We keep losing orders from gearbox and engine plants that want to check big housings next to the line, so I want our own bridge-type coordinate measuring machine with a touch probe. Travel is 900 × 1,500 × 800 mm, at 500 mm/s on each axis. The housings run to about 700 × 1,200 × 600 mm, and the heaviest with its fixture is 1,500 kg. Plan on 200 machines a year. I'd like the build cost near €30,000 without head and controller, or we can't match the market price.

It stands in a measuring room at 18 to 22 °C. Length error should stay within 3 µm plus 4 µm per metre, tested to ISO 10360-2. Customers give us a floor patch of 1.7 × 2.8 m (the hose to the cabinet may lie outside it) and 3.4 m under the ceiling, and their lifting gear stops at 2.6 t for the machine without a part. There is clean air at 5 bar, up to 120 litres a minute of free air. Our controller stays in its own cabinet and feeds 48 V motors.

The probe head is chosen: a motorised indexing head with an 80 mm square flange, four M4 screws on a 62 mm square, and a 58 mm motor body that reaches 65 mm up into whatever carries it. It has 0.45 N m and must manage 0.28 kg at the stylus tip. Customers' fixtures bolt down with M8. One more thing: if air or power fails, nothing may drop onto the part or the operator, and a runaway axis must stop without damage.

The designer's answer:

## What the room and the housings ask

The floor patch, the 1,500 mm travel and the 1,500 kg part decide most of the layout. The accuracy needs guides without stick, scales that read the moving parts directly, and temperature correction: 2 K lengthens aluminium by 2 × 23 = 46 µm per metre, against 4 µm per metre allowed.

## The bridge moves and the part stands still

A fixed bridge over a moving table would be stiff. But a table at least 1,500 long that moves 1,500 sweeps 3,000 mm, and the patch is 2,800. It would also have to push the heavy part. So the bridge moves, at an estimated 158 kg with carriage and ram.

The table is black granite, 1,300 × 2,100 × 250. With 1,500 kg at mid-span between supports 1,030 apart, it sags about 3 µm (PL³/48EI, E = 80 GPa, counting only the 1,096 mm of full-height stone). A 300 mm stone would sag less, but adds about 390 kg and takes the machine to about 2,690 kg, over the lifting limit.

Four cast iron supports carry M24 levelling bolts and 80 mm rubber discs. With a full load, evenly shared, each disc sees (2,300 + 1,500) × 9.81 / 4 / 5,027 mm² = 1.9 MPa.

## One side guides, the other only floats

Ball rails need no air, but they must be screwed down and straightened over two metres. Air pads run on the lapped stone itself, and the room has air. There are 24 pads.

Guiding both legs sideways would fail. Between leg and way, 1,189 mm apart, aluminium and granite grow apart by 1.19 × 16 × 2 = 38 µm over 2 K, several times the 5 to 10 µm film. So a dovetail cut into the right side of the stone does all the guiding, and a slim left leg rides on one pad. The slide has two pads on top and two on each flank. The flanks lean 30°, so their preload also pulls the slide down onto its top pads. Where pads face each other, one is fixed and places the axis; the other sits on a disc spring.

## A triangular beam and a square ram

The beam is a hollow 6063 extrusion, 274 high, with 10 mm main walls. Its triangle needs about a seventh less wall than a box of the same height and depth. Under the 44 kg of carriage and ram it sags about 3 µm (I ≈ 7 × 10⁷ mm⁴). That repeats, so it can be mapped out. A ceramic beam would grow less with heat, but the price aim rules it out; Pt100 sensors on granite, beam and ram cap correct for temperature instead.

The ram is an 80 mm square extrusion, which matches the head's flange and gives four flats for ten pads. A round one would need something more to stop it turning.

## Belts pull, scales measure

A ball screw for the long axis would have to be thick and dear. A 20 mm screw of 20 mm lead turns at 1,500 rpm for 500 mm/s, but in simple end bearings whips at about 630 rpm over the 1,945 mm between pulley centres. Linear motors would work, at a price. Toothed belts do the job, because steel tape scales with 0.1 µm read heads take the position from the stone, beam and ram, not from the belt.

Each 24-tooth pinion moves the belt 120 mm a turn.

- **Y:** a 0.95 N m servo through 8:1 gives 378 N rated and 637 N peak, so 2.4 and 4.0 m/s² on 158 kg. At 500 mm/s it turns at 2,000 of its 3,000 rpm.
- **X:** 0.4 N m through 5:1 gives 99 N rated and 236 N peak on 44 kg.
- **Z:** the same motor moves 11 kg.

With 400 N in each Y strand, the slack side keeps tension at rated thrust. At peak thrust forward from the rear end, the short strand can go slack, so tooth jump is to be tested there. At rest, the two strands bend the pinion's 12 mm journal at its shoulder to 800 N × 16 mm / 170 mm³ = 75 MPa. Peak thrust adds to that, and it reverses every turn, so that shaft is 42CrMo4. Its fatigue strength, with the notch at that sharp shoulder, is still to be worked out.

## The ram must not fall

The ram and head weigh 108 N, more than the Z motor's rated 99 N. A counterweight would put another 11 kg on the carriage. An air cylinder inside the ram costs no room: 0.37 MPa on 296 mm² lifts 110 N. A spring-applied brake of 1.35 N m holds the ram when air or power fails; without air it needs 108 N × 19.1 mm / 5 = 0.41 N m.

A 2 litre reservoir keeps the pads afloat for about two seconds, while Y stops in 158 × 0.5 / 637 = 0.12 s. Past the software limit come a switch at 2 mm and a damper or buffer at 4 mm. A Y damper takes ½ × 158 × 0.5² + 637 × 0.03 = 39 J, before the motor's inertia, of its 44 J.

## Made for 200 a year

Slide, wide leg and carriage frame are sand cast in A356: their shapes are too hollow to mill economically, and 200 a year won't repay dies of that size. The wide leg's hollow carries the cables. Beam, ram, slim leg, ram guide and mast are extruded. The shaped covers are 2.5 mm ABS, formed over single-sided moulds with draft. Most brackets are milled or bent from sheet.

Motors, belts, scales, dampers, head and cable chains are bought. Cables and air run through one chain in the trough, up the wide leg, then through a second chain behind the beam. Both chains bend at 40 mm.

## Building and reaching it

The granite is levelled first. The slide goes onto the dovetail, followed by the end brackets, Y drive and cover band. The legs go up, and the beam comes down on their dowels with the carriage already on it. Ram, mast and Z drive follow, then the head and the covers. With the covers off, the read heads come off from outside. The carriage's left lower pad is set through the ram guide's seat, so resetting it means taking the guide off.

## Check against the brief

- **Travel 900 × 1,500 × 800:** met as axis travel. With the probe straight down, the tip uses only 715 mm before it meets the table. Nothing but the controller prevents that contact. A runaway ram would crash the head there, so a second lower switch must cut the Z motor and set the brake in time whenever the probe isn't level. Its height depends on how fast the ram can be running and how soon the brake sets; that, and how the switch is to know the probe's tilt, are to be worked out. It will cost some reach near the table. Over a part that switch comes too late; there the speed cut-out described under Runaway must keep the blow small, which is to be tested.
- **Housings 700 × 1,200 × 600:** met for fit, with 1,033 mm between the legs and 715 mm under a raised, vertical probe, which leaves 115 mm for the fixture under the tallest part. A level probe on both short ends takes 1,492 of 1,500 mm; if 4 mm a side is too little, it must be tilted. Missed for a horizontal probe on both long sides in one setting: that takes 700 + 2 × 146 = 992 mm of the 900 mm cross travel, so the probe must be tilted less or the part moved. Would you accept that, or pay for about 120 mm more cross travel, which leaves 14 mm a side to approach? The longer beam would load the flank pads further, so Y's peak current would have to come down.
- **1,500 kg:** not shown yet. The stone sags only 3 µm, but the rubber's permitted stress, its creep and the share of each disc are to be worked out, and larger discs fitted if 1.9 MPa is too much; off centre, to be tested.
- **500 mm/s:** met on motor speed: 2,000 rpm for Y and 1,250 for X and Z, of 3,000.
- **Length error:** to be tested to ISO 10360-2, at 18 and 22 °C. The bridge's first mode is estimated at 14 to 20 Hz, so it needs time to settle before a touch.
- **Floor and ceiling:** met; about 1,500 mm wide with the carriage on its left stop, 2,500 long, 3,020 high, within 1,700 × 2,800 × 3,400.
- **Mass:** met at about 2,300 kg of 2,600.
- **Air:** to be tested; about 70 l/min is expected in running. With every jet wide open, 24 jets of 0.3 mm pass about 4 l/min each, and with about 8 each estimated for the balance piston and its rod seal that is 112 l/min, close to the 120 allowed.
- **Head, M8 fixtures and 48 V:** met for mount, threads and voltage; 30 M8 inserts in the top. At 146 mm from the wrist, 0.28 kg asks 0.40 N m, and the probe uses the rest of the 0.45. There is no reserve, so the 0.28 kg isn't shown: the probe's parts are to be weighed, and the stylus shortened if they ask more.
- **Failure of air or power:** met by calculation; the stop chain is to be tested.
- **Runaway:** missed for the ram whenever the probe isn't level, until the second lower switch under Travel is designed. Over a part that switch comes too late, so there the blow is still to be tested. At the ends of travel, on paper the dampers take the energy from 500 mm/s, but Y's has only 5 J in hand, and the motor's inertia takes part of that. Even a perfectly even stop means 0.5² / (2 × 0.03) = 4.2 m/s², slightly more than peak thrust gives. The dampers push 227 mm nearer the bridge's centre of mass than the belt pulls, which eases the flank pads, but a real damper's force isn't even; if the pads can't bear its peak, Y needs a longer damper stroke. At the motors' 3,000 rpm Y would reach 750 mm/s and X 1,200 mm/s, which is more than they can take. The switches trip only 2 mm earlier, and stronger dampers of the same stroke would stop Y at 0.75² / (2 × 0.03) = 9.4 m/s², when the flank pads are already near their limit at 4.0. So a speed cut-out in the cabinet, apart from the amplifiers, disconnects each motor just above 500 mm/s, and sets the Z brake. It compares each scale with the motor's tachogenerator and trips too if they disagree, so that one broken lead can't blind it; how quickly it must act, and what the dampers' force does to the pads, are to be worked out. The amplifiers' speed limits and the switches are still to be tested, as are the Z buffers, at the highest speed the cut-out lets through.
- **€30,000:** not costed; suppliers' prices must settle it before release. Aluminium in the bridge, belts, sand castings and formed covers serve it.

The tightest point is the flank pads: an estimated 2,100 N at peak thrust against 2,200 N. That isn't shown to hold, as 0.2 bar lost between the supply and the pads uses up the difference. The loss is to be measured, and Y's peak current lowered to suit. Y peak current must not be raised. The long belts' straight runs are shielded only by covers, which stay open where the axes pass. Slide and carriage need those gaps, so they can't be closed, and are to be tried with a test finger; where it reaches a belt, a further guard must go behind the gap. The Y pulleys have guards behind their slot. A hand can reach the X drive's left idler from behind the beam, so an aluminium guard wraps it, 2 mm off its rims and less than 3 mm off the belt.

The second Z switch is still missing from the model below. I won't release it without that switch, nor before the speed cut-out's time is worked out.

design.py (build123d, millimetres) builds the pieces and their assembly, and ends with product, the parts list, where each made piece names the folder of its shop programs. Its other words: bodies: what moves as one, the first standing still; joins: how the copies of a body hold; joints: a tree, each at 0 in the pose drawn; stops: copies that meet at the end of a range; couples: gears, screws, belts and cables; followers: pushed along until they touch; cables: drawn only; order: each copy with the way it comes from, and how far; show: about six seconds of the product at work; carries: the load of its use; yearly: how many are made in a year; spec: the ratings, loads, sizes and flows of such a product; drives: what moves each axis; tools: tool points with their payload. Part 1 of 6:

FILE: design.py
"""Moving-bridge coordinate measuring machine, travel 900 x 1500 x 800.

A bridge floats on air along a dovetail in the granite (Y), a carriage across the triangular beam (X)
and a square ram in the carriage (Z). Each is pulled by a toothed belt from a DC servo.
"""

import math
from collections import namedtuple
from functools import cache

from build123d import *


UP, DOWN, RIGHT, LEFT, BACK, FRONT = (0, 0, 1), (0, 0, -1), (1, 0, 0), (-1, 0, 0), (0, 1, 0), (0, -1, 0)
BOTH = (-1, 1)
CUT = Mode.SUBTRACT

TRAVELS = (-440, 1060), (-146, 754), (-740, 60)  # Y, X, Z between the controller's limits
TRIP, OVERRUN = 2, 4  # so far past those lie a limit switch, and a damper's rod or a buffer
# From 500 mm/s, with the drive still pulling at its peak, a Y damper takes 40 J and an X damper 11 J. The joints' ranges end on their bodies
Damper = namedtuple("Damper", "d length rod stroke")
Y_DAMPER, X_DAMPER, DAMPER_PITCH = Damper(20, 95, 6, 30), Damper(14, 75, 4, 20), 1.5
Y_RANGE, X_RANGE, Z_RANGE = [(low - OVERRUN - stroke, high + OVERRUN + stroke) for (low, high), stroke in zip(TRAVELS, (Y_DAMPER.stroke, X_DAMPER.stroke, 0))]

# ---------------------------------------------------------------- table and supports
TABLE_Z, TABLE_L, TABLE_T = 680, 2100, 250
WAY_X, WAY_Z = 1220, 620  # middle of the dovetail's top, the datum of the trough and the slide
WAY_HALF, WAY_ROOT, WAY_H, WAY_LEAN = 80, 42.5, 65, 30  # dovetail
GROOVE_X, GROOVE_Z = -124, -85  # groove beside the dovetail
GRID, GRID_X, GRID_Y = 350, 230, 92
INSERT_D, INSERT_L, INSERT_SINK = 16, 25, 0.5
LIFTING_XS, LIFTING_Z, LIFTING_D = (200, 875), -145, 65  # plugged holes for the lifting bars, in both ends
LIFTING_DEPTH, WAY_CHAMFER = 150, 2
SUPPORT_XS, SUPPORT_YS = (220, 1042), (535, 1565)
SUPPORT_H, SUPPORT_R, SUPPORT_WAIST, SUPPORT_TOP_R = 355, 100, (78, 190), 40
SUPPORT_WALL, SUPPORT_BOSS = 8, 36
LEVEL_Z, LEVEL_L, LEVEL_HEAD = 392, 90, 15  # M24 levelling bolt
CUP_D, CUP_H, CUP_SOCKET_D, CUP_SOCKET, CUP_RECESS = 90, 19, 43, 4, 2
ISOLATOR_D, ISOLATOR_T = 80, 10

# ---------------------------------------------------------------- air bearings
FILM = 0.01
PAD_T, PAD_GAP, PAD_CHAMFER = 14, 16, 0.5  # a frame stands PAD_GAP off its way
LIFT, LONG_PAD_L = 10, 106  # a long pad is so much thicker, and its frame so much further off
# A jet in the middle feeds a cross and a loop of V grooves. They hold a tenth of the film's volume, so that a pad damps and doesn't hammer.
PadSize = namedtuple("PadSize", "length width land groove lift", defaults=[0])  # land: the face outside the loop
PAD_SIZES = {  # what it carries at 0.5 MPa on a film of 5 microns; the most that the drives' peak thrust asks of it
    "Y pad": PadSize(LONG_PAD_L, 100, 12, 0.12, LIFT),  # 3400 N; 2700 N
    "Flank pad": PadSize(LONG_PAD_L, 62, 10, 0.12, LIFT),  # 2200 N; 2100 N
    "Leg pad": PadSize(LONG_PAD_L, 50, 10, 0.1, LIFT),  # 1600 N; 760 N
    "X pad": PadSize(56, 56, 7, 0.1),  # 790 N; 700 N
    "Large X pad": PadSize(70, 70, 8, 0.1),  # 1250 N; 1030 N
    "Z pad": PadSize(39, 39, 6.5, 0.1),  # 380 N; 330 N
}
JET, JET_SINK, FEED_D, LOOP_R = (2, 2, 0.3), 0.2, 1.5, 8  # a jet: across, long, bore
BALL_R, BALL_Z, CONE_PILOT, SHOULDER_Z = 4, 13, 3, 14.7
# Of two pads that face each other, one sits on a disc spring, which keeps the preload whatever the way's width.
SPRING_D, SPRING_BORE = 16, 8.2
DiscSpring = namedtuple("DiscSpring", "series thick free fitted")
PAD_SPRINGS = {"Y pad spring": DiscSpring("A", 0.9, 1.25, 1), "X pad spring": DiscSpring("B", 0.6, 1.05, 0.8), "Z pad spring": DiscSpring("B", 0.6, 1.05, 0.95)}  # 970, 330 and 155 N
KEEPER_X, KEEPER, KEEPER_HEAD, KEEPER_STUD = -16, (4, 15), (7, 3), 5  # a shoulder screw, loose in the frame, keeps each pad from turning or falling off its ball
LAND, GUIDE_WALL, LOCK_NUT, SCREW_END, NUT_SEAT_D, LEAD_IN = 18, 12, 5, 3, 22, 0.5
READER, READER_SCREWS, SCALE = (36, 14, 15), 12, (6, 0.2)
READER_BLOCK_X, READER_BLOCK_HALF, TONGUE_T, READER_BLOCK_TOP = (-28, -20, 20), 10, 9, 44
READER_BLOCK_SCREWS, READER_PLAY_D = (5, 35), 5.5  # oversize holes, in which a head is set to its scale
READER_PLATE, READER_BOSS, READER_WINDOW, READER_PLATE_SCREW = (84, 24, 4), (40, 16), (40, 20), 36
BUFFER_D, BUFFER_H = 20, 10
SWITCH_L, SENSING_OUT, SENSING_GAP, SWITCH_NUT = 22, 5, 1, 4

# ---------------------------------------------------------------- trough, from the dovetail's top
COVER_T, COVER_DRAFT, RIM_GAP, COVER_PLAY, PAINT_T = 2.5, 1.2, 0.5, 0.15, 0.1  # of the formed covers
OVERHANG, NOSE_RIM, TROUGH_TOP, TROUGH_BOTTOM = 200, 17, 68, -142
TROUGH_SIDE = [(197, TROUGH_TOP, 10), (229, -38, 300), (203, TROUGH_BOTTOM, 10)]
NOSE_FACE = [(-134, TROUGH_TOP, 14), *TROUGH_SIDE, (40, TROUGH_BOTTOM, 400), (-135, -92, 120), (-190, -18, 50)]
NOSE_ROOT = [(-140, TROUGH_TOP, 14), *TROUGH_SIDE, (34, TROUGH_BOTTOM, 400), (-150, -97, 120), (-209, -20, 50)]  # before its draft
NOSE_EDGE_R, NOSE_FLOOR_X, TRIM_R = 8, 118, 12
NOSE_SCREWS, NOSE_FLANK_HOLE = [(-45, -25), (90, -25)], (8, -157, 77, 48, 142)  # that hole: across, x, y, z, heading
RAIL_T, RAIL_FOOT_X = 4, 126
RAIL_BOX, RAIL_PORT, RAIL_END_Z = (120, 186, 34), 10, 43  # a closed box under its top stiffens it, and leaves a 12 mm slot beside the band
TRAY_T, TRAY_Y, TRAY_FLOOR = 2, (2, TABLE_L - 2), TABLE_Z - TABLE_T - WAY_Z
TRAY_OUT, RAIL_SCREW_X = 130, 145
RAIL_SLOT_L = 2  # between centres: the rail's screws pass slots along the tray
TRAY_PATH = [(WAY_ROOT, -145), (WAY_ROOT, TRAY_FLOOR, 4), (TRAY_OUT, TRAY_FLOOR, 4), (TRAY_OUT, TROUGH_BOTTOM - TRAY_T, 2), (156, TROUGH_BOTTOM - TRAY_T)]
TRAY_BOLT_YS, TRAY_BOLT_Z = range(150, TABLE_L, 225), -166
BAND_HALF, BAND_Z, BAND_T, BAND_RIB = 108, 52, 0.8, 50
BAND_BAR_T, BAND_SCREW_XS, STRIP_T = 10, (-85, 0, 85), 2
TENSION_BAR_H, DRAW_SCREW_X, BAND_TAKE_UP = 16, 45, 6  # two screws draw the band tight at the rear
BRACKET_T, BRACKET_X, BRACKET_Z, BRACKET_BOLTS = 20, (-165, 158), (-72, -2), [(-150, -40), (0, -45)]
Y_DAMPER_AT, DAMPER_EAR, PLATE_SCREW_ZS = (-85, 30), (20, 16), (-30, -60)
PULLEY_GUARD_X, PULLEY_GUARD_L, PULLEY_GUARD_T, PULLEY_GUARD_Z, PULLEY_GUARD_HALF = (121, 150), 130, 4, -26, 54
PULLEY_GUARD_SCREWS, Y_SWITCH_Z = (140, 18), 36  # z from the guard's middle
STAY_D, STAY_THREAD, STAY_RELIEF, STAY_END, TOMMY = 20, (12, 18), (9.4, 3), 10, (6, 30)
BAND_BAR_Y = OVERHANG - NOSE_RIM - 2 * RIM_GAP  # the rail ends here, on the bars
STAY_L, STAY_TIP = BAND_BAR_Y - BRACKET_T, OVERHANG - COVER_T - BRACKET_T
CHAIN_W, CHAIN_H, CHAIN_R, CHAIN_LINK, CHAIN_WALL, CHAIN_END_T = 50, 18, 40, 25, 2.5, 9
Y_CHAIN_X, Y_CHAIN_FIX, Y_CHAIN_BEND, SOCKET_Y = 80, 1090, 505, 1220
GRANITE_SENSOR, SENSOR_D, SENSOR_L = (WAY_X + WAY_ROOT, 1400, -170), 6, 40
AIR_UNIT, AIR_UNIT_SCREW = (660, 580), 95  # filter, regulator and pressure switch on the table's back
RESERVOIR_AT, RESERVOIR, RESERVOIR_SCREW = (370, 620), (112, 220), 75
SOCKET_SCREW = 65

# ---------------------------------------------------------------- belt drives (HTD, 5 mm pitch)
BELT_PITCH, BELT_T, BELT_W, SHORT_BELT_W = 5, 2, 20, 9  # belts are drawn without teeth
PINION_TEETH, MOTOR_TEETH, WHEEL_TEETH, BIG_WHEEL_TEETH = 24, 12, 60, 96
TOOTH_GAP_D, TOOTH_GAP_SINK = 3.3, 0.45  # tumbling rounds the teeth's tips to R0.3, for the fillets of the belt's teeth; they are drawn sharp
PLATE_T, MOTOR_SEAT, BELT_MID, WHEEL_Z = 19, 13, -16, (21, 33)  # along the shaft, from the plate's pinion side
BEARING_3201, BEARING_608 = (12, 18.4, 32, 15.9), (8, 12.5, 22, 7)  # bore, inner ring, outside, width
PINION_Z, SHOULDER_D, SHAFT_END, HUB_D, HUB_Z, WEB_Z = (-27, -5), 16, 29.5, 22, 17, 30
KEY_W, KEY_L, KEY_Z, KEY_SEAT, KEY_TOP = 4, 12, 22.5, 3.5, 7.8  # DIN 6885 A 4 x 4 x 12
RETAINER_D, RETAINER_T, RETAINER_R, SHOULDER_HOLE = 54, 2, 22, 27
SMALL_MOTOR, BIG_MOTOR, BRAKE, BRAKE_HUB, REAR_STUB = (58, 120), (76, 185), (56, 32), (16, 14), 10
MOTOR_PILOT, MOTOR_BOLT_R, MOTOR_SHAFT, SLACK = 25, 24, 8, 4
IDLER_W, IDLER_RIM_D, IDLER_RIM_T, IDLER_BLOCK, SETTING_HOLE = 26, 41, 2, (40, 34, 12), 14
TOOTHED_RIM_D = 44  # the Y and Z belts run on their idlers' teeth, the X belt on its back
SPACER_L, SPACER_D, SPACER_BORE, SPACER_NOSE, SPACER_FOOT = 9, 17, 8.2, (12, 1.5), (24, 8)
CLAMP, CLAMP_SCREWS, CLAMP_GAP = (38, 25, 6), (14.5, 7), 1.7  # the clamp squeezes the belt
CLAMP_TEETH, CLAMP_GROOVE, Y_CLAMP_Y = 5, (3, 2.1), 3 * BELT_PITCH  # the belt's teeth lie in its grooves
Y_PINION, Y_IDLER_Y, Y_MOTOR = (2015, -48), 70, (186, -28)
Y_PLATE = [(-85, -33, 20), (120, -74, 40), (234, -74, 30), (234, 22, 30), (100, 79, 30), (-85, 79, 20)]  # rises to the rail's box, and so keeps fingers off the wheel
IDLER_PLATE_T, BELT_PRESS = 12, 0.3  # its tension draws the X belt so far into the idlers
X_PINION, X_PLATE_Z, X_MOTOR, X_IDLER_Y, X_IDLER_GAP = (20, 486), 186, (115, -18), 424.5, 39
X_PLATE = [(-86, -75, 4), (156, -75, 4), (156, 22, 30), (50, 22, 20), (20, 32, 20), (-32, 32, 20), (-45, 0, 20), (-86, 0, 6)]
X_PLATE_SCREW_X, X_GUARD, X_GUARD_T, X_GUARD_SCREWS = -52, (-80, 160, -49, 60, 8), 1.5, [(-62, -10), (148, -42)]
IDLER_GUARD = [(-65, -77, 2), (-45, -77), (-23, -55), (-23, -24, 2), (-56, -24, 2), (-56, -44, 4), (-65, -44, 2)]  # passes the chain's hanger
IDLER_GUARD_BORE, IDLER_GUARD_H, IDLER_GUARD_SEAT, IDLER_GUARD_SCREWS = 45, 30, 8, [(-49, -31), (-31, -31)]
Z_PINION, Z_MOTOR, Z_IDLER_Z = (96, 250), (118, 137), 1205
Z_PLATE = [(-73, -40, 6), (30, -40, 30), (174, 133, 36), (114, 191, 36), (5, 33, 20), (-73, 33, 6)]
Z_PLATE_SCREWS = [(-61, -28), (-61, 20)]
BELT_BRACKET_Y, BELT_BRACKET, BELT_BRACKET_SCREWS = -85, (50, 8, 60), [(e * 20, z) for e in BOTH for z in (20, 40)]  # an angle: leg, wall, length
JACK_DOWEL, JACK_L, MAST_CAP_T, MAST_CAP_SPIGOT = (6, 20), 25, 6, (3, 0.5)  # a screw against a dowel tensions the Y and the X belt, one through the mast's cap the Z belt

# ---------------------------------------------------------------- slide, from the dovetail's top
SLIDE_Y, SLIDE_L, SLIDE_HALF, SLIDE_TOP, SLIDE_WEB = 740, 480, 117, 74, 7
SLIDE_FLANGE_X, SLIDE_FLANGE_Z, HAUNCH_X, ARM_L, FLANK_PAD, Y_PAD_Y = 80, 56, 76, 66, 37, 210
CABLE_NOTCH, CHANNEL_DEPTH, SLIDE_PORT, Y_HANGER_Y, Y_SCALE_X, SEAT_DEPTH = (52, 120), 9, (111, 8), 25, 62, 2
SKID_HALF, SKID_W, SKID_EDGE, SKID_SCREW_X = 100, 12, 1.5, 35
HANGER_T, HANGER_W = 3, 40
REGULATOR_Z = 520  # of the counterbalance, on the mast

# ---------------------------------------------------------------- bridge, from the ram's axis (y) and the beam's underside (z)
RAM_X, RAM_Y, BEAM_Z = 250, 555, 1690
LEG_HALF, LEG_FRONT, LEG_H, LEG_EDGE_R = 125, 140, BEAM_Z - WAY_Z - SLIDE_TOP, 10
LEG_BACK = [(435, 0), (362, 542), (210, LEG_H)]  # from the leg's front and foot
LEG_WALL, LEG_FLANGE, LEG_TOE, LEG_CORBEL, DRAFT = 8, 20, 55, 290, 1
LEG_BOLT_X, LEG_BOLT_YS, LEG_DOWEL_Y = 98, (-30, 80, 185), 30
PANEL, PANEL_Z, PANEL_INSET, WINDOW = (150, 165, 6), 763, 14, (112, 128)
GAUGE_D, GAUGE_THREAD, GAUGE_HOLE, GAUGE_PITCH, GAUGE_Z = 30, 26, 26.5, 36, 40
FOOT_L, FOOT_TOE_H, FOOT_H = 320, 58, 166
TOE_SCREWS, APRON_HALF, APRON_Z, APRON_LIP = (60, 16), 104, BAND_Z + 4 - SLIDE_TOP, 18  # a plate closes the gap between the toe and the band
SLIM_W, SLIM_Y, SLIM_H, SLIM_WALL = 62, (190, 425), 1005, 4
SLIM_BLOCK_L, PLUG_D, PLUG_Z = 84, 40, 55  # a block carries the slim leg's pad, whose screw is set through a plugged hole
SLIM_BLOCK_PLAY, SLIM_SCREW_Y, SLIM_DOWEL_Y = 1.5, 20, 32  # it is screwed to one wall and dowelled through both
BEAM_X, BEAM_NOSE, BEAM_SLOPE, BEAM_TOP, BEAM_BACK = (-22.5, 1427.5), (105, 26), 42, 274, 395
BEAM_WALL, BEAM_FLANGE = 10, (428, 14)
BEAM_BOLT_YS, BEAM_BOLT_XS = (220, 411), (15, 47, WAY_X - 65, WAY_X + 65)
CAP_SCREWS, SPACER_10 = [(132, 22), (381, 245), (383, 14)], 10
LEFT_CAP, RIGHT_CAP, CAP_DRAFT, CAP_EDGE_R = (15, 40, 28), (1355, 85, 74), 2, 6  # rim's x, depth, depth of the bulge
CAP_SIDE = [(91, 21.5, 14), (114, -7, 20), (393, -72, 35), (516, -30, 25), (516, 138, 40), (580, 281, 16), (379, 281, 20)]
GUARD_T, GUARD_SCREW_S, GUARD_SCREW_XS = 2.5, 232, range(65, 1320, 620)
BACK_T, BACK_TUCK, BACK_INSET, BACK_EDGES, BACK_SCREW_Z = 2, 16, 3.2, (455, -10), 2  # the back cover follows the caps and ends under their rims
BACK_Y, RIM_SCREWS = CAP_SIDE[4][0] - BACK_INSET, (535, 100)  # y of the screws in the caps' tops, z of those in their backs
X_TRAY_X, X_TRAY_FLOOR = (SLIM_W + 2, WAY_X - LEG_HALF - 2), -80
X_TRAY_PATH = [(260, -TRAY_T), (285, -TRAY_T, 2), (285, X_TRAY_FLOOR, 4), (BACK_Y - BACK_T, X_TRAY_FLOOR, 4), (BACK_Y - BACK_T, BACK_SCREW_Z + 12)]
X_TRAY_SCREW_XS = range(118, 1100, 230)
X_CHAIN_Y, X_CHAIN_FIX, X_HANGER_X, X_CHAIN_BEND = 464, 530, -38, 643
ANCHOR_XS, ANCHOR_W, ANCHOR_Z, ANCHOR_SCREW_ZS = (-3, 1293), 26, (90, 191), (100, 140)
X_DAMPER_Z, DAMPER_OUT, STOP_POST, STOP_ARM_Z, STOP_DEPTH, STOP_SCREW_X = 137, 4, (8, 149), (104, 120), 40, 20
X_SCALE_S = 69

# ---------------------------------------------------------------- carriage, from the ram's axis and the beam's underside
FRAME_X, YOKE_LEFT, CORE_HALF, FRAME_T = (-107, 247), -92, 60, 24
LOW_PAD_XS, REAR_PAD_XS, HIGH_PAD_X, LOW_PAD_S, HIGH_PAD_S, REAR_PAD_Z, HOOK_PAD = (-34, 222), (-63, 222), -25, 31, 285, 230, (30, 152)
LUG_X, LUG_HALF, LUG_FLANGE, LUG_SCREW_XS = (84, 114, 160), 11, 10, (126, 150)  # the lug that meets the X dampers and switches
READER_SEAT_X, READER_NOTCH_S = 222, (52, 86)
BOW_REACH = 88  # the left low pad's screw and keeper are reached through the guide's seat, so far behind it
BOW_SPOT_FACE = (12, 66)  # the drill for that keeper starts on a flat, so wide and so far behind
YOKE_Z, FRAME_TOP, NECK_Z, HOOK_Y = (X_PLATE_Z + PLATE_T, 270), 200, (281, 301), 178
RAM_HALF, RAM_L, RAM_WALL, RAM_END, RAM_SCREW = 40, 1190, 8, -150, 31
GUIDE_IN = RAM_HALF + PAD_GAP
GUIDE_OUT = GUIDE_IN + GUIDE_WALL
GUIDE_Z, GUIDE_FRONT_R, Z_PAD_ZS, Z_PAD_SPREAD = (-87.5, 286), 34, (-58, 255), 20.5
GUIDE_BOLTS, GUIDE_DOWEL_ZS, Z_READER = [(x, z) for x in (-24, 24) for z in (10, 170)], (40, 140), (28, 90)
GROMMET_HOLE, LEG_GROMMET_HOLE, CLINCH_HOLE = 12, 32, 5.4
MAST, MAST_Z, MAST_SCREWS = (60, 50, 4), (205, 1245), [(x, z) for x in (-18, 18) for z in (220, 274)]
CLIP, CLIP_Y, CLIP_ZS = (14, 14, 10), 111, (380, 600, 700)
RAM_CAP_T, RAM_CABLE_X, RAM_VENT_D, GALLOWS = 25, -26, 9, (40, 22, 25)
TUBE_D, TUBE_BORE, TUBE_L, ROD_D, ROD_BORE, PISTON_H, PISTON_Z = 25, 21, 890, 8, 4.1, 14, 224  # counterbalance
GLAND_THREAD, GLAND_COLLAR, GLAND_SPIGOT, GLAND_BORE = 14, 10, 20, 10
SEAL_CHAMBER, SEAL_D, SEAL_BORE, SEAL_PLAY = (14.5, 22), 12.5, 8.04, 0.1  # a ring that floats in the ram's cap seals the rod without guiding it
SPACER_30, SHELL_DRAFT, SEAM_Z, SHELL_TOP, SHELL_BOTTOM, SHELL_END = 30, 2, (20, 24), 290, -90, 372
SHELL_X = (FRAME_X[0] - SPACER_30 - COVER_T, FRAME_X[1] + SPACER_30 + COVER_T)
SHELL_SIDE = [(-111, 0), (-99, 98, 170), (15, 210, 500), (128, SHELL_TOP, 70), (SHELL_END + 20, SHELL_TOP), (SHELL_END + 20, 0)]
SHELL_EDGE = [(87, SEAM_Z[1]), (149, 79, 12), (150, 121, 12), (192, 158, 20), (268, 186, 20), (SHELL_END, 280)]
CHIN_SIDE = [(-109, 40), (-105, SHELL_BOTTOM, 38), (186, SHELL_BOTTOM, 42), (188, 40)]
CHIN_FRONT = [(SHELL_X[0], 40), (SHELL_X[0] + 4, SHELL_BOTTOM, 18), (140, SHELL_BOTTOM, 30), (SHELL_X[1], 4, 20), (SHELL_X[1] + 1, 40)]
CHIN_EDGE, CHIN_NOTCH, RAM_HOLE = [(85, SEAM_Z[0]), (110, -12), (190, -31)], (62, 136), 46
TOWER_X, TOWER_HALF, TOWER_Y, TOWER_TOP, TOWER_R, TOWER_EDGE_R = 17, 108, (-98, 150.5), 1330, (105, 45), 10
TOWER_SEAM, TIE_T, TIE_Y, TIE_SCREW_X, TIE_Z = 0.3, 4, -40, 10, 1232  # a bracket ties the halves' tops to the mast
TOWER_STEPS = [(104, 268, 452, 30), (84, 452, 356, 22)]  # half width, back, top, radius
TOWER_FOOT = [(-110, 26), (0, 160, 30), (130, 262, 30), (300, 284, 30), (470, 284)]  # lower edge
TOWER_LAND, TOWER_SCREWS = 12, [(TOWER_X + s * 6, z) for s in BOTH for z in (560, 1060)]
HEAD_H, WRIST_Z, KNUCKLE_R, ADAPTOR, PROBE, STYLUS_L = 29, -59, 28, (25, 37), (13.2, 45), 35
BOARD, BOARD_HOLES, BOARD_LIFT = (90, 60, 1.6), [(x, y) for x in (-40, 40) for y in (-25, 25)], 8
BOARD_SOCKETS = {"trunk": (0, 22), "head 1": (-23.5, -22), "head 2": (0.5, -22), "switch 1": (17.8, -22), "switch 2": (29, -22),
                 "sensor": (37, -10), "balance": (37, 0), "brake": (37, 10)}
MANIFOLD, MANIFOLD_SCREW, SENSOR = (110, 20, 14), 49, (30, 12, 5)

# ---------------------------------------------------------------- threads and holes
PITCH = {2: 0.4, 3: 0.5, 4: 0.7, 5: 0.8, 6: 1, 8: 1.25, 10: 1.5, 12: 1.75, 16: 2, 24: 3}
CLEARANCE = {3: 3.4, 4: 4.5, 5: 5.5, 6: 6.6, 8: 9, 10: 11}
DRILL_POINT = 31  # the slope of the floor that a 118 degree drill leaves
DOWEL_SLOT_L, DOWEL_SLOT_PLAY = 2, 0.02  # of two dowels, one enters a reamed hole and the other a slot that points at it
EDGE_BREAK = 0.3  # pieces too long to tumble are deburred by hand before their coat; their routes leave that out
Bore = namedtuple("Bore", "at out d depth kind pitch through")  # from the point at, against the direction out


def drilled(d, points, out, depth, through=True, kind="drill"):
    return [Bore(Vector(p), Vector(out).normalized(), d, depth, kind, 0, through) for p in points]


def clear(size, points, out, depth):
    return drilled(CLEARANCE[size], points, out, depth)


def reamed(d, points, out, depth, through=False):
    return drilled(d, points, out, depth, through, "ream")


def spot_faced(d, points, out, depth):
    """Flat-bottomed seats whose floors lie at the points."""
    return drilled(d, [Vector(p) + Vector(out).normalized() * depth for p in points], out, depth, False, "spot")


def tapped(size, points, out, depth, through=False, pitch=None):
    return [Bore(Vector(p), Vector(out).normalized(), size, depth, "tap", pitch or PITCH[size], through) for p in points]


def drill_size(hole):
    return {"tap": math.ceil(round((hole.d - hole.pitch) * 10, 3)) / 10, "ream": round(hole.d - 0.2, 1)}.get(hole.kind, hole.d)


def core_depth(hole):
    """How far the drill goes on under a blind thread or a reamed seat."""
    return 0 if hole.through else {"tap": 3 * hole.pitch, "ream": 1}.get(hole.kind, 0)


def cut_holes(*groups):
    """Cuts lists of holes in the piece in hand."""
    tools = []
    for h in (h for group in groups for h in group):
        lead = 0 if h.kind == "spot" else 0.6
        tools.append(Solid.make_cylinder(h.d / 2, h.depth + lead * (1 + h.through), Plane(h.at + h.out * lead, z_dir=-h.out)))
        if h.kind == "pointed":
            tools.append(Solid.make_cone(h.d / 2, 0, h.d / 2 * slope(DRILL_POINT), Plane(h.at - h.out * h.depth, z_dir=-h.out)))
        if core_depth(h):
            tools.append(Solid.make_cylinder(drill_size(h) / 2, core_depth(h), Plane(h.at - h.out * h.depth, z_dir=-h.out)))
    add(tools, mode=CUT)


def threads(*groups):
    return [{"male": False, "d": h.d, "pitch": h.pitch, "from": tuple(h.at), "to": tuple(h.at - h.out * h.depth)} for group in groups for h in group if h.kind == "tap"]


def stud(d, start, end, pitch=None):
    return [{"male": True, "d": d, "pitch": pitch or PITCH[d], "from": (0, 0, start), "to": (0, 0, end)}]


# ---------------------------------------------------------------- outlines and plain features
def place(point, z=UP, x=None):
    return Location(Plane(origin=point, z_dir=z, x_dir=x))


def polar(radius, angle):
    return radius * math.cos(math.radians(angle)), radius * math.sin(math.radians(angle))


def shifted(corners, by, closed=True):
    """Corners (x, y, radius) moved to the left of their direction; the radii follow."""
    points, out = [Vector(*c[:2]) for c in corners], []
    for k, (p, c) in enumerate(zip(points, corners)):
        a = (p - points[k - 1]).normalized() if closed or k else (points[1] - p).normalized()
        b = (points[(k + 1) % len(points)] - p).normalized() if closed or k < len(points) - 1 else a
        q = p + Vector(-a.Y - b.Y, a.X + b.X) * (by / (1 + a.dot(b)))
        out.append((q.X, q.Y, c[2] - by * math.copysign(1, a.cross(b).Z)) if len(c) > 2 else (q.X, q.Y))
    return out


def outline(corners, inset=0):
    """A polygon of corners (x, y) or (x, y, radius), drawn in by inset."""
    if inset:
        area = sum(a[0] * b[1] - a[1] * b[0] for a, b in zip(corners, [*corners[1:], corners[0]]))
        corners = shifted(corners, inset * math.copysign(1, area))
    points, turns = [Vector(*c[:2]) for c in corners], []
    for k, (p, c) in enumerate(zip(points, corners)):
        a, b = (points[k - 1] - p).normalized(), (points[(k + 1) % len(points)] - p).normalized()
        half, r = math.acos(a.dot(b)) / 2, c[2] if len(c) > 2 else 0
        reach = r / math.tan(half)
        turns.append((p + a * reach, p + (a + b).normalized() * (r / math.sin(half) - r), p + b * reach) if r > 0 else (p,))
    edges = []
    for turn, following in zip(turns, [*turns[1:], turns[0]]):
        edges += [Edge.make_three_point_arc(*turn)] if len(turn) == 3 else []
        edges += [Edge.make_line(turn[-1], following[0])] if (turn[-1] - following[0]).length > 1e-6 else []
    return Face(Wire(edges))


def strip(path, thickness):
    """The corners of a wall that lies to the left of an open path."""
    return [*path, *shifted(path, thickness, closed=False)[::-1]]


def oblong(x0, x1, y0, y1, r=0):
    return [(x, y, r) if r else (x, y) for x, y in ((x0, y0), (x1, y0), (x1, y1), (x0, y1))]


def across(axis, at):
    """The sketch plane square to an axis: (y, z) across x, (x, z) across y, (x, y) across z."""
    return {"x": Plane.YZ.offset(at), "y": Plane.XZ.offset(-at), "z": Plane.XY.offset(at)}[axis]


def prism(axis, corners, start, end, mode=Mode.ADD, inset=0):
    extrude(across(axis, start) * outline(corners, inset), end - start, dir={"x": RIGHT, "y": BACK, "z": UP}[axis], mode=mode)


def tapered(axis, sections, mode=Mode.ADD):
    """A ruled loft through sections (position, corners, inset)."""
    loft([across(axis, at) * outline(corners, inset) for at, corners, inset in sections], ruled=True, mode=mode)


def block(x0, x1, y0, y1, z0, z1, mode=Mode.ADD):
    prism("z", oblong(x0, x1, y0, y1), z0, z1, mode)


def disc(d, z0, z1, at=(0, 0), mode=Mode.ADD):
    add(Solid.make_cylinder(d / 2, z1 - z0, Plane((*at, z0))), mode=mode)


def turned(profile, mode=Mode.ADD):
    """Revolves corners (radius, z) about z."""
    revolve(Plane.XZ * outline(profile), Axis.Z, mode=mode)


def hexagon(flats, z0, z1, mode=Mode.ADD):
    prism("z", [polar(flats / math.sqrt(3), 60 * k) for k in range(6)], z0, z1, mode)


def slot(at, length, width, angle, z0, z1, plane=Plane.XY):
    with BuildSketch(plane.offset(z0)) as shape:
        with Locations(at):
            SlotCenterToCenter(length, width, rotation=angle)
    extrude(shape.sketch, z1 - z0, dir=plane.z_dir, mode=CUT)


def sharp(solid, edge):
    """Whether the two faces at an edge meet at an angle."""
    normals = [f.normal_at(edge @ 0.5) for f in solid.faces() if any(edge.is_same(e) for e in f.edges())]
    return normals[0].get_angle(normals[-1]) > 2


def break_edges(part):
    """Chamfers the square edges of a cut sheet or a sawn length."""
    chamfer([e for e in part.edges() if sharp(part.part, e)], EDGE_BREAK)


def slope(degrees):
    return math.tan(math.radians(degrees))


def on_face(s, h, *radius):
    """(y, z) of a point s up the beam's sloping face and h above it."""
    (uy, uz), (ny, nz) = polar(s, BEAM_SLOPE), polar(h, BEAM_SLOPE + 90)
    return (BEAM_NOSE[0] + uy + ny, BEAM_NOSE[1] + uz + nz, *radius)


def on_flank(side, s, h):
    """(x, z) of a point s down a flank of the dovetail and h off it."""
    (dz, dx), (nx, nz) = polar(s, WAY_LEAN), polar(h, WAY_LEAN)
    return side * (WAY_HALF - dx + nx), -dz - nz


def flank_normal(side):
    x, z = polar(1, WAY_LEAN)
    return side * x, 0, -z


def outside_d(teeth):
    """Outside diameter of an HTD 5M pulley."""
    return round(teeth * BELT_PITCH / math.pi - 1.15, 1)


FACE_NORMAL = (0, *polar(1, BEAM_SLOPE + 90))
PINION_D = outside_d(PINION_TEETH)
BELT_R = PINION_D / 2


# ---------------------------------------------------------------- air pads
# The pads without a spring place an axis; those of the right flank square Y, and are reached from the trough. The sprung ones are set on the bench.
Pad = namedtuple("Pad", "piece at out port wall spring", defaults=[LAND, None])  # a point on the way, its normal, the air port's direction, the frame's wall under the nut
SLIDE_PADS = [Pad("Y pad", (0, e * Y_PAD_Y, 0), UP, (0, -e, 0), GUIDE_WALL) for e in BOTH]
SLIDE_PADS += [Pad("Flank pad", (x, e * Y_PAD_Y, z), flank_normal(s), (0, -e, 0), spring="Y pad spring" if s < 0 else None) for s in BOTH for x, z in [on_flank(s, FLANK_PAD, 0)] for e in BOTH]
SLIM_PAD = Pad("Leg pad", (SLIM_W / 2, sum(SLIM_Y) / 2, TABLE_Z - BEAM_Z), UP, BACK)
X_PADS = [Pad("X pad", (x, *on_face(LOW_PAD_S, 0)), FACE_NORMAL, way) for x, way in zip(LOW_PAD_XS, (RIGHT, LEFT))]
X_PADS += [Pad("Large X pad", (HIGH_PAD_X, *on_face(HIGH_PAD_S, 0)), FACE_NORMAL, RIGHT)]
X_PADS += [Pad(piece, (x, BEAM_BACK, REAR_PAD_Z), BACK, way) for piece, x, way in zip(("Large X pad", "X pad"), REAR_PAD_XS, (RIGHT, LEFT))]
X_PADS += [Pad("X pad", (s * HOOK_PAD[0], HOOK_PAD[1], 0), DOWN, FRONT, spring="X pad spring") for s in BOTH]


def z_pad(side, z, port, x=0):
    return Pad("Z pad", (side[0] * RAM_HALF + x, side[1] * RAM_HALF, z), side, port, GUIDE_WALL, "Z pad spring" if side in (FRONT, RIGHT) else None)


Z_PADS = [z_pad(side, Z_PAD_ZS[0], UP, s * Z_PAD_SPREAD) for side in (FRONT, BACK) for s in BOTH] + [z_pad(side, Z_PAD_ZS[0], UP) for side in (LEFT, RIGHT)]
Z_PADS += [z_pad(side, Z_PAD_ZS[1], DOWN) for side in (FRONT, BACK, LEFT, RIGHT)]
ALL_PADS = [*SLIDE_PADS, SLIM_PAD, *X_PADS, *Z_PADS]


def behind(pad, depth, x=0):
    """The point so deep in the frame behind a pad, and x toward its port."""
    return [Vector(pad.at) + Vector(pad.out) * (PAD_GAP + PAD_SIZES[pad.piece].lift + depth) + Vector(pad.port) * x]


def pad_threads(pads):
    return [h for pad in pads for h in tapped(10, behind(pad, pad.wall), pad.out, pad.wall, True, 1)]


def pad_seats(pads, depth):
    return [h for pad in pads for h in spot_faced(NUT_SEAT_D, behind(pad, pad.wall), pad.out, depth)]


def keeper_seats(pads, wall, kind="pointed"):
    """A wall that is thicker than the guide's is counterbored, so that one keeper suits all pads."""
    return [h for pad in pads for h in drilled(KEEPER_HEAD[0] + 1, behind(pad, wall, KEEPER_X), pad.out, wall - GUIDE_WALL, False, kind)]


def keeper_holes(pads):
    return [h for pad in pads for h in drilled(KEEPER[0] + 1, behind(pad, GUIDE_WALL, KEEPER_X), pad.out, GUIDE_WALL)]


def pad_port(size):
    """The thread of a pad's air port, and its height over the face."""
    return (5, 8) if size.lift else (3, 4.5)


def pad_holes(size):
    """The jet's seat and feed, the cross drilling and its port, and the keeper's thread."""
    (thread, z), middle = pad_port(size), [(0, 0, 0)]
    port = tapped(thread, [(size.length / 2, 0, z)], RIGHT, 6)
    holes = drilled(drill_size(port[0]), [port[0].at], RIGHT, size.length / 2, False, "pointed") + port
    holes += reamed(JET[0], middle, DOWN, JET_SINK + JET[1]) + drilled(FEED_D, middle, DOWN, z, False)
    return holes + tapped(3, [(KEEPER_X, 0, PAD_T + size.lift)], UP, KEEPER_STUD + 1)


# ---------------------------------------------------------------- holes of the table and the trough
TABLE_INSERTS = [((GRID_X + GRID * (i + odd / 2), GRID_Y + GRID * (j + odd / 2), -INSERT_SINK), UP) for odd in (0, 1) for i in range(3 - odd) for j in range(6)]
SIDE_INSERTS = [((WAY_X + x, y, WAY_Z - TABLE_Z + z), out) for y, out in ((0, FRONT), (TABLE_L, BACK)) for x, z in BRACKET_BOLTS]
SIDE_INSERTS += [((WAY_X + WAY_ROOT, y, WAY_Z - TABLE_Z + TRAY_BOLT_Z), RIGHT) for y in TRAY_BOLT_YS]
SIDE_INSERTS += [((x + s * half, TABLE_L, z - TABLE_Z), BACK) for (x, z), half in ((AIR_UNIT, AIR_UNIT_SCREW), (RESERVOIR_AT, RESERVOIR_SCREW)) for s in BOTH]
LIFTING_HOLES = [h for y, out in ((0, FRONT), (TABLE_L, BACK)) for h in drilled(LIFTING_D, [(x, y, LIFTING_Z) for x in LIFTING_XS], out, LIFTING_DEPTH, False)]
SUPPORT_THREAD = tapped(24, [(0, 0, SUPPORT_H)], UP, SUPPORT_BOSS, True)
BRACKET_HOLES = clear(8, [(x, -BRACKET_T / 2, z) for x, z in BRACKET_BOLTS], FRONT, BRACKET_T)
BRACKET_HOLES += tapped(STAY_THREAD[0], [(x, -BRACKET_T / 2, z) for x, z in NOSE_SCREWS], FRONT, BRACKET_T, True)
BRACKET_HOLES += tapped(Y_DAMPER.d, [(Y_DAMPER_AT[0], -BRACKET_T / 2, Y_DAMPER_AT[1])], FRONT, BRACKET_T, True, DAMPER_PITCH)
BRACKET_HOLES += tapped(4, [(PULLEY_GUARD_SCREWS[0], -BRACKET_T / 2, PULLEY_GUARD_Z + s * PULLEY_GUARD_SCREWS[1]) for s in BOTH], FRONT, BRACKET_T, True)
BRACKET_DOWEL = reamed(JACK_DOWEL[0], [(BRACKET_X[1], 0, sum(PLATE_SCREW_ZS) / 2)], RIGHT, JACK_DOWEL[1] / 2)
BRACKET_END_HOLES = tapped(8, [(BRACKET_X[1], 0, z) for z in PLATE_SCREW_ZS], RIGHT, 16) + BRACKET_DOWEL
Y_STOP_Y = SLIDE_Y + Y_RANGE[0] - SLIDE_L / 2  # the dampers' bodies stop the slide so far from the brackets: room for a finger
Y_SWITCH_Y = Y_STOP_Y + Y_DAMPER.stroke + OVERRUN - TRIP
PULLEY_GUARD_HOLES = clear(4, [(PULLEY_GUARD_SCREWS[0], PULLEY_GUARD_T, s * PULLEY_GUARD_SCREWS[1]) for s in BOTH], BACK, PULLEY_GUARD_T)
PULLEY_GUARD_THREADS = tapped(8, [(PULLEY_GUARD_X[0], Y_SWITCH_Y, s * Y_SWITCH_Z) for s in BOTH], LEFT, PULLEY_GUARD_T, True, 1)  # the upper one, at either end, takes a switch
RAIL_END_POINTS = [(RAIL_BOX[0] + RAIL_PORT / 2, RAIL_END_Z), (RAIL_BOX[1] - RAIL_PORT / 2, RAIL_END_Z)]
DRAW_POINTS = [(s * DRAW_SCREW_X, BAND_Z - TENSION_BAR_H / 2) for s in BOTH]
BAND_BAR_HOLES = [h for size, points in ((STAY_END, NOSE_SCREWS), (5, RAIL_END_POINTS + DRAW_POINTS)) for h in clear(size, [(x, -BAND_BAR_T / 2, z) for x, z in points], FRONT, BAND_BAR_T)]
TENSION_BAR_THREADS = tapped(5, [(x, BAND_BAR_T / 2, z) for x, z in DRAW_POINTS], BACK, BAND_BAR_T, True)
BAND_BAR_TOP_HOLES = tapped(4, [(x, 0, BAND_Z) for x in BAND_SCREW_XS], UP, 10)
STRIP_HOLES = clear(4, [(x, 0, STRIP_T) for x in BAND_SCREW_XS], UP, STRIP_T)
BAND_END = BAND_BAR_Y + BAND_BAR_T / 2
BAND_YS = (-BAND_END, TABLE_L + BAND_END - BAND_BAR_T - BAND_TAKE_UP)  # of its screws
RAIL_Y = (-BAND_BAR_Y, TABLE_L + BAND_BAR_Y)
RAIL_HOLES = tapped(4, [(RAIL_SCREW_X, y, TROUGH_BOTTOM) for y in TRAY_BOLT_YS], DOWN, RAIL_T, True)
RAIL_END_HOLES = [h for y, e in zip(RAIL_Y, BOTH) for h in tapped(5, [(x, y, z) for x, z in RAIL_END_POINTS], (0, e, 0), 12)]
TRAY_BOLT_HOLES = clear(8, [(WAY_ROOT + TRAY_T, y, TRAY_BOLT_Z) for y in TRAY_BOLT_YS], RIGHT, TRAY_T)
TRAY_RAIL_HOLES = clear(4, [(RAIL_SCREW_X, y, TROUGH_BOTTOM - TRAY_T) for y in TRAY_BOLT_YS], DOWN, TRAY_T)
TRAY_CHAIN_HOLES = clear(4, [(Y_CHAIN_X + s * 12, Y_CHAIN_FIX, TRAY_FLOOR) for s in BOTH], DOWN, TRAY_T)
SOCKET_X = (WAY_ROOT + TRAY_OUT) / 2
TRAY_SOCKET_HOLES = clear(4, [(SOCKET_X, SOCKET_Y + e * SOCKET_SCREW, TRAY_FLOOR + TRAY_T) for e in BOTH], UP, TRAY_T)
TRAY_HOLES = TRAY_BOLT_HOLES + TRAY_CHAIN_HOLES + TRAY_SOCKET_HOLES + drilled(44, [(SOCKET_X, SOCKET_Y, TRAY_FLOOR)], DOWN, TRAY_T)
TRAY_KEY_HOLES = drilled(16, [(TRAY_OUT, y, TRAY_BOLT_Z) for y in TRAY_BOLT_YS], RIGHT, TRAY_T)  # for the key


def nose_holes(end):
    return clear(5, [(x, end * OVERHANG, z) for x, z in NOSE_SCREWS], (0, end, 0), COVER_T)


def nose_flank_hole(end):
    d, x, y, z, angle = NOSE_FLANK_HOLE
    out = polar(1, angle)
    return drilled(d, [(x, end * y, z)], (out[0], 0, out[1]), COVER_T + 1)


# ---------------------------------------------------------------- holes of the drives
RETAINER_POINTS = [polar(RETAINER_R, 90 + 120 * k) for k in range(3)]
RETAINER_HOLES = clear(4, [(*p, -RETAINER_T) for p in RETAINER_POINTS], DOWN, RETAINER_T)
PLATE_THREADS = tapped(4, [(*p, 0) for p in RETAINER_POINTS], DOWN, 10)
MOTOR_POINTS = [polar(MOTOR_BOLT_R, 45 + 90 * k) for k in range(4)]
MOTOR_THREADS = tapped(4, [(*p, 0) for p in MOTOR_POINTS], UP, 8)
BRAKE_POINTS = [(0, s * 22) for s in BOTH]
BRAKE_THREADS = tapped(3, [(*p, -SMALL_MOTOR[1]) for p in BRAKE_POINTS], DOWN, 9)
SHAFT_THREAD = tapped(5, [(0, 0, SHAFT_END)], UP, 11)
Y_PLATE_HOLES = clear(8, [(TABLE_L + BRACKET_T / 2 - Y_PINION[0], z - Y_PINION[1], PLATE_T) for z in PLATE_SCREW_ZS], UP, PLATE_T)
YOKE_SCREW_Y = BEAM_BACK + PAD_GAP + FRAME_T / 2
X_PLATE_HOLES = clear(6, [(x - X_PINION[0], YOKE_SCREW_Y - X_PINION[1], 0) for x in (X_PLATE_SCREW_X, *LUG_SCREW_XS)], DOWN, PLATE_T)
LUG_HOLES = clear(6, [(x, 0, X_PLATE_Z - LUG_FLANGE) for x in LUG_SCREW_XS], DOWN, LUG_FLANGE)
X_IDLER_THREADS = tapped(8, [(s * X_IDLER_GAP, X_IDLER_Y - X_PINION[1], 0) for s in BOTH], DOWN, PLATE_T, True)
X_HANGER_THREADS = tapped(4, [(X_HANGER_X - X_PINION[0] - 18, X_CHAIN_Y - X_PINION[1] + s * 12, 0) for s in BOTH], DOWN, 10)
X_GUARD_THREADS = tapped(4, [(*p, PLATE_T) for p in X_GUARD_SCREWS], UP, 7)
X_GUARD_HOLES = clear(4, [(*p, X_GUARD_T) for p in X_GUARD_SCREWS], UP, X_GUARD_T)
IDLER_GUARD_THREADS = tapped(4, [(*p, 0) for p in IDLER_GUARD_SCREWS], DOWN, 10)
IDLER_GUARD_HOLES = clear(4, [(*p, -IDLER_GUARD_H) for p in IDLER_GUARD_SCREWS], DOWN, IDLER_GUARD_H)
IDLER_GUARD_SEATS = spot_faced(8, [(*p, -IDLER_GUARD_SEAT) for p in IDLER_GUARD_SCREWS], DOWN, IDLER_GUARD_H - IDLER_GUARD_SEAT)
Z_PLATE_HOLES = clear(6, [(*p, PLATE_T) for p in Z_PLATE_SCREWS], UP, PLATE_T)
IDLER_PLATE_THREAD = tapped(8, [(0, 0, IDLER_PLATE_T)], UP, IDLER_PLATE_T, True)
IDLER_PLATE_SLOTS = [(-BRACKET_T / 2 - Y_IDLER_Y, z - Y_PINION[1]) for z in PLATE_SCREW_ZS]
IDLER_PLATE_DOWEL = (IDLER_PLATE_SLOTS[0][0], sum(PLATE_SCREW_ZS) / 2 - Y_PINION[1])
IDLER_PLATE_END = IDLER_PLATE_DOWEL[0] - 21
IDLER_PLATE_JACK = tapped(5, [(IDLER_PLATE_END, IDLER_PLATE_DOWEL[1], IDLER_PLATE_T / 2)], LEFT, 16, True)
CLAMP_POINTS = [(s * CLAMP_SCREWS[0], e * CLAMP_SCREWS[1]) for s in BOTH for e in BOTH]
CLAMP_HOLES = clear(4, [(*p, CLAMP[2]) for p in CLAMP_POINTS], UP, CLAMP[2])
Y_BELT_X = BRACKET_X[1] + BELT_MID
Y_BELT_TOP = Y_PINION[1] + BELT_R + BELT_T
BELT_BRACKET_THREADS = tapped(4, [(Y_BELT_X - SLIDE_HALF + x, y + e * Y_CLAMP_Y, 0) for e in BOTH for x, y in CLAMP_POINTS], DOWN, BELT_BRACKET[1], True)
BELT_BRACKET_HOLES = clear(6, [(BELT_BRACKET[1], *p) for p in BELT_BRACKET_SCREWS], RIGHT, BELT_BRACKET[1])
READER_BLOCK_POINTS = [(s * READER_BLOCK_SCREWS[0], READER_BLOCK_SCREWS[1]) for s in BOTH]
READER_BLOCK_HOLES = drilled(READER_PLAY_D, [(READER_BLOCK_X[0], *p) for p in READER_BLOCK_POINTS], LEFT, READER_BLOCK_X[1] - READER_BLOCK_X[0])
READER_THREADS = tapped(3, [(s * READER_SCREWS, 0, PAD_GAP) for s in BOTH], DOWN, 6.5)
READER_PLATE_Z = PAD_GAP + GUIDE_WALL
READER_PLATE_HOLES = drilled(READER_PLAY_D, [(s * READER_PLATE_SCREW, 0, READER_PLATE_Z + READER_PLATE[2]) for s in BOTH], UP, READER_PLATE[2])

# ---------------------------------------------------------------- holes of the bridge
LEG_Y = RAM_Y + LEG_FRONT - SLIDE_Y  # the leg's front, from the slide's middle
SLIDE_TOP_HOLES = tapped(10, [(s * LEG_BOLT_X, LEG_Y + y, SLIDE_TOP) for s in BOTH for y in LEG_BOLT_YS], UP, SLIDE_TOP - SLIDE_FLANGE_Z, True)
SLIDE_DOWEL_HOLE = reamed(8, [(-LEG_BOLT_X, LEG_Y + LEG_DOWEL_Y, SLIDE_TOP)], UP, 12)
SLIDE_DOWEL_SLOT = ((LEG_BOLT_X, LEG_Y + LEG_DOWEL_Y), DOWEL_SLOT_L, SLIDE_DOWEL_HOLE[0].d + DOWEL_SLOT_PLAY, 0)  # middle, length, width, angle
SLIDE_TOP_HOLES += SLIDE_DOWEL_HOLE
SLIDE_PAD_THREADS, SLIDE_KEEPER_HOLES, SLIDE_PAD_SEATS = pad_threads(SLIDE_PADS), keeper_seats(SLIDE_PADS, LAND) + keeper_holes(SLIDE_PADS), pad_seats(SLIDE_PADS[:2], LAND - GUIDE_WALL)
SLIDE_GAP = PAD_GAP + LIFT

DECK_Z, SKID_Y, Y_SEAT = SLIDE_GAP + LAND, (SLIDE_L - SKID_W) / 2, SEAT_DEPTH - SLIDE_L / 2  # the read head's block is screwed to a milled seat in the front end
SKID_H, Y_HANGER_Z = BAND_Z - DECK_Z - 0.1, 20
SKID_HOLES = clear(4, [(s * SKID_SCREW_X, 0, SKID_H) for s in BOTH], UP, SKID_H)
SKID_SEATS = spot_faced(8, [(s * SKID_SCREW_X, 0, SKID_H / 2) for s in BOTH], UP, SKID_H / 2)
SLIDE_DECK_HOLES = tapped(4, [(0, e * MANIFOLD_SCREW, SLIDE_GAP) for e in BOTH], DOWN, 9)
SLIDE_DECK_HOLES += tapped(4, [(s * SKID_SCREW_X, e * SKID_Y, DECK_Z) for s in BOTH for e in BOTH], UP, 10)
SLIDE_CLAMP_HOLES = clear(6, [(s * 45, e * 140, DECK_Z) for s in BOTH for e in BOTH], UP, LAND)  # hold it on the mill
SLIDE_READER_HOLES = tapped(4, [(Y_SCALE_X + x, Y_SEAT, z) for x, z in READER_BLOCK_POINTS], FRONT, 10)
SLIDE_SIDE_HOLES = tapped(6, [(SLIDE_HALF, BELT_BRACKET_Y + y, Y_BELT_TOP + z) for y, z in BELT_BRACKET_SCREWS], RIGHT, 14)
SLIDE_SIDE_HOLES += tapped(4, [(SLIDE_HALF, Y_HANGER_Y + e * 12, Y_HANGER_Z) for e in BOTH], RIGHT, 10)
SLIDE_SIDE_HOLES += drilled(14, [(SLIDE_HALF - CHANNEL_DEPTH, *SLIDE_PORT)], RIGHT, 26)  # for the air and the read head's lead
LEG_BOLT_HOLES = clear(10, [(s * LEG_BOLT_X, y, 0) for s in BOTH for y in LEG_BOLT_YS], DOWN, LEG_FLANGE)
LEG_FOOT_HOLES = LEG_BOLT_HOLES + reamed(8, [(s * LEG_BOLT_X, LEG_DOWEL_Y, 0) for s in BOTH], DOWN, 13)
LEG_TOP_HOLES = tapped(10, [(x - WAY_X, y - LEG_FRONT, LEG_H) for x in BEAM_BOLT_XS[2:] for y in BEAM_BOLT_YS], UP, LEG_FLANGE, True)
LEG_TOP_HOLES += drilled(18, [(s * LEG_BOLT_X, y, LEG_H) for s in BOTH for y in LEG_BOLT_YS[1:]], UP, LEG_FLANGE)  # for the key
BEAM_DOWELS = [(SLIM_W / 2, BEAM_BOLT_YS[1]), (WAY_X - 25, BEAM_BOLT_YS[1]), (WAY_X + 25, BEAM_BOLT_YS[1])]
LEG_TOP_DOWELS = [(x - WAY_X, y - LEG_FRONT) for x, y in BEAM_DOWELS[1:]]
LEG_DOWEL_HOLE = reamed(8, [(*LEG_TOP_DOWELS[0], LEG_H)], UP, 12)
LEG_DOWEL_SLOT = (LEG_TOP_DOWELS[1], DOWEL_SLOT_L, LEG_DOWEL_HOLE[0].d + DOWEL_SLOT_PLAY, 0)
LEG_TOP_HOLES += LEG_DOWEL_HOLE
PANEL_POINTS = [(s * (PANEL[0] / 2 - 8), e * (PANEL[1] / 2 - 8)) for s in BOTH for e in BOTH]


def foot_half(y, z):
    """Half the foot cover's width; it narrows upward and toward its toe."""
    return LEG_HALF + y * slope(DRAFT) - z * slope(COVER_DRAFT)


FOOT_HOLES = [h for s in BOTH for y in (-46, -12) for h in clear(4, [(s * foot_half(y, 8), y, 8)], (s, -slope(DRAFT), slope(COVER_DRAFT)), COVER_T)]
TOE_LEAN, TOE_ROOT = 2.2, (-FOOT_L - 1, -20)  # the toe's face rises from this (y, z)


def on_toe(z, inset=0, *radius):
    """(y, z) of a point on the toe's face, or so far inside it."""
    return (TOE_ROOT[0] + (z - TOE_ROOT[1]) * slope(TOE_LEAN) + inset / math.cos(math.radians(TOE_LEAN)), z, *radius)


TOE_HOLES = clear(4, [(s * TOE_SCREWS[0], *on_toe(TOE_SCREWS[1])) for s in BOTH], (0, *polar(1, 180 - TOE_LEAN)), COVER_T)
APRON_THREADS = [t for h in TOE_HOLES for t in tapped(4, [h.at - h.out * COVER_T], h.out, HANGER_T, True)]
LEG_JIG_HOLES = tapped(4, [(x, 0, PANEL_Z + z) for x, z in PANEL_POINTS], FRONT, LEG_WALL, True)
TOE_INSET = COVER_T + COVER_PLAY
LEG_JIG_HOLES += [t for h in FOOT_HOLES for t in tapped(4, [h.at - h.out * TOE_INSET], h.out, 10)]
LEG_CABLE_HOLE = (180, LEG_H - 48)  # into the tray behind the beam
LEG_JIG_HOLES += drilled(LEG_GROMMET_HOLE, [(-LEG_HALF, *LEG_CABLE_HOLE)], LEFT, 14)
PANEL_HOLES = clear(4, [(*p, PANEL[2]) for p in PANEL_POINTS], UP, PANEL[2])
PANEL_FLOOR, PANEL_BOARD_Y = PANEL[2] - 2, -24
PANEL_GAUGES = [(k * GAUGE_PITCH, GAUGE_Z) for k in (-1, 0, 1)]
PANEL_BOARD_HOLES = tapped(3, [(x, y + PANEL_BOARD_Y, PANEL_FLOOR) for x, y in BOARD_HOLES], UP, PANEL_FLOOR, True)
SLIM_TOP_HOLES = tapped(10, [(x, y, 0) for x in BEAM_BOLT_XS[:2] for y in BEAM_BOLT_YS], UP, 24) + reamed(8, [(*BEAM_DOWELS[0], 0)], UP, 12)
SLIM_BLOCK_Z, SLIM_BLOCK_HALF = TABLE_Z - BEAM_Z + SLIDE_GAP, SLIM_W / 2 - SLIM_WALL
SLIM_SIDE_HOLES = clear(5, [(SLIM_W, SLIM_PAD.at[1] + e * SLIM_SCREW_Y, SLIM_BLOCK_Z + LAND / 2) for e in BOTH], RIGHT, SLIM_WALL)
SLIM_DOWEL_HOLES = reamed(6, [(SLIM_W, SLIM_PAD.at[1] + e * SLIM_DOWEL_Y, SLIM_BLOCK_Z + LAND / 2) for e in BOTH], RIGHT, SLIM_W, True)
SLIM_AIR_HOLE = drilled(GROMMET_HOLE, [(SLIM_W, 340, -45)], RIGHT, SLIM_WALL)
SLIM_SETTING_HOLE = drilled(PLUG_D, [(SLIM_W, SLIM_PAD.at[1], SLIM_BLOCK_Z + PLUG_Z)], RIGHT, SLIM_WALL)
SLIM_BLOCK_PAD = [SLIM_PAD._replace(at=(0, 0, -SLIDE_GAP))]
SLIM_BLOCK_THREAD, SLIM_BLOCK_KEEPER_HOLE = pad_threads(SLIM_BLOCK_PAD), keeper_seats(SLIM_BLOCK_PAD, LAND) + keeper_holes(SLIM_BLOCK_PAD)
SLIM_BLOCK_SIDE_HOLES = tapped(5, [(SLIM_BLOCK_HALF, e * SLIM_SCREW_Y, LAND / 2) for e in BOTH], RIGHT, 11)
SLIM_BLOCK_SIDE_HOLES += reamed(6, [(SLIM_BLOCK_HALF, e * SLIM_DOWEL_Y, LAND / 2) for e in BOTH], RIGHT, 2 * SLIM_BLOCK_HALF - SLIM_BLOCK_PLAY, True)
STOP_XS = [RAM_X + end + face + s * (DAMPER_OUT + STOP_POST[0]) for end, face, s in zip(X_RANGE, LUG_X, BOTH)]
STOP_Y, X_SWITCH_X = YOKE_SCREW_Y - BEAM_BACK, STOP_POST[0] + DAMPER_OUT + X_DAMPER.stroke + OVERRUN - TRIP  # from a stop block's middle
STOP_HOLES = clear(6, [(s * STOP_SCREW_X, STOP_DEPTH, sum(STOP_ARM_Z) / 2) for s in BOTH], BACK, STOP_DEPTH)
STOP_SEATS = spot_faced(11, [h.at - h.out * 6.5 for h in STOP_HOLES], BACK, 6.5)  # the X motor passes over the heads
STOP_THREADS = tapped(X_DAMPER.d, [(STOP_POST[0], STOP_Y, X_DAMPER_Z)], RIGHT, 2 * STOP_POST[0], True, DAMPER_PITCH)
STOP_THREADS += tapped(8, [(s * X_SWITCH_X, STOP_Y, STOP_ARM_Z[1]) for s in BOTH], UP, STOP_ARM_Z[1] - STOP_ARM_Z[0], True, 1)  # the inner one, at either end, takes a switch
ANCHOR_DOWEL_Z = sum(ANCHOR_SCREW_ZS) / 2
BEAM_BACK_DOWEL = reamed(JACK_DOWEL[0], [(ANCHOR_XS[1], BEAM_BACK, ANCHOR_DOWEL_Z)], BACK, BEAM_WALL, True)
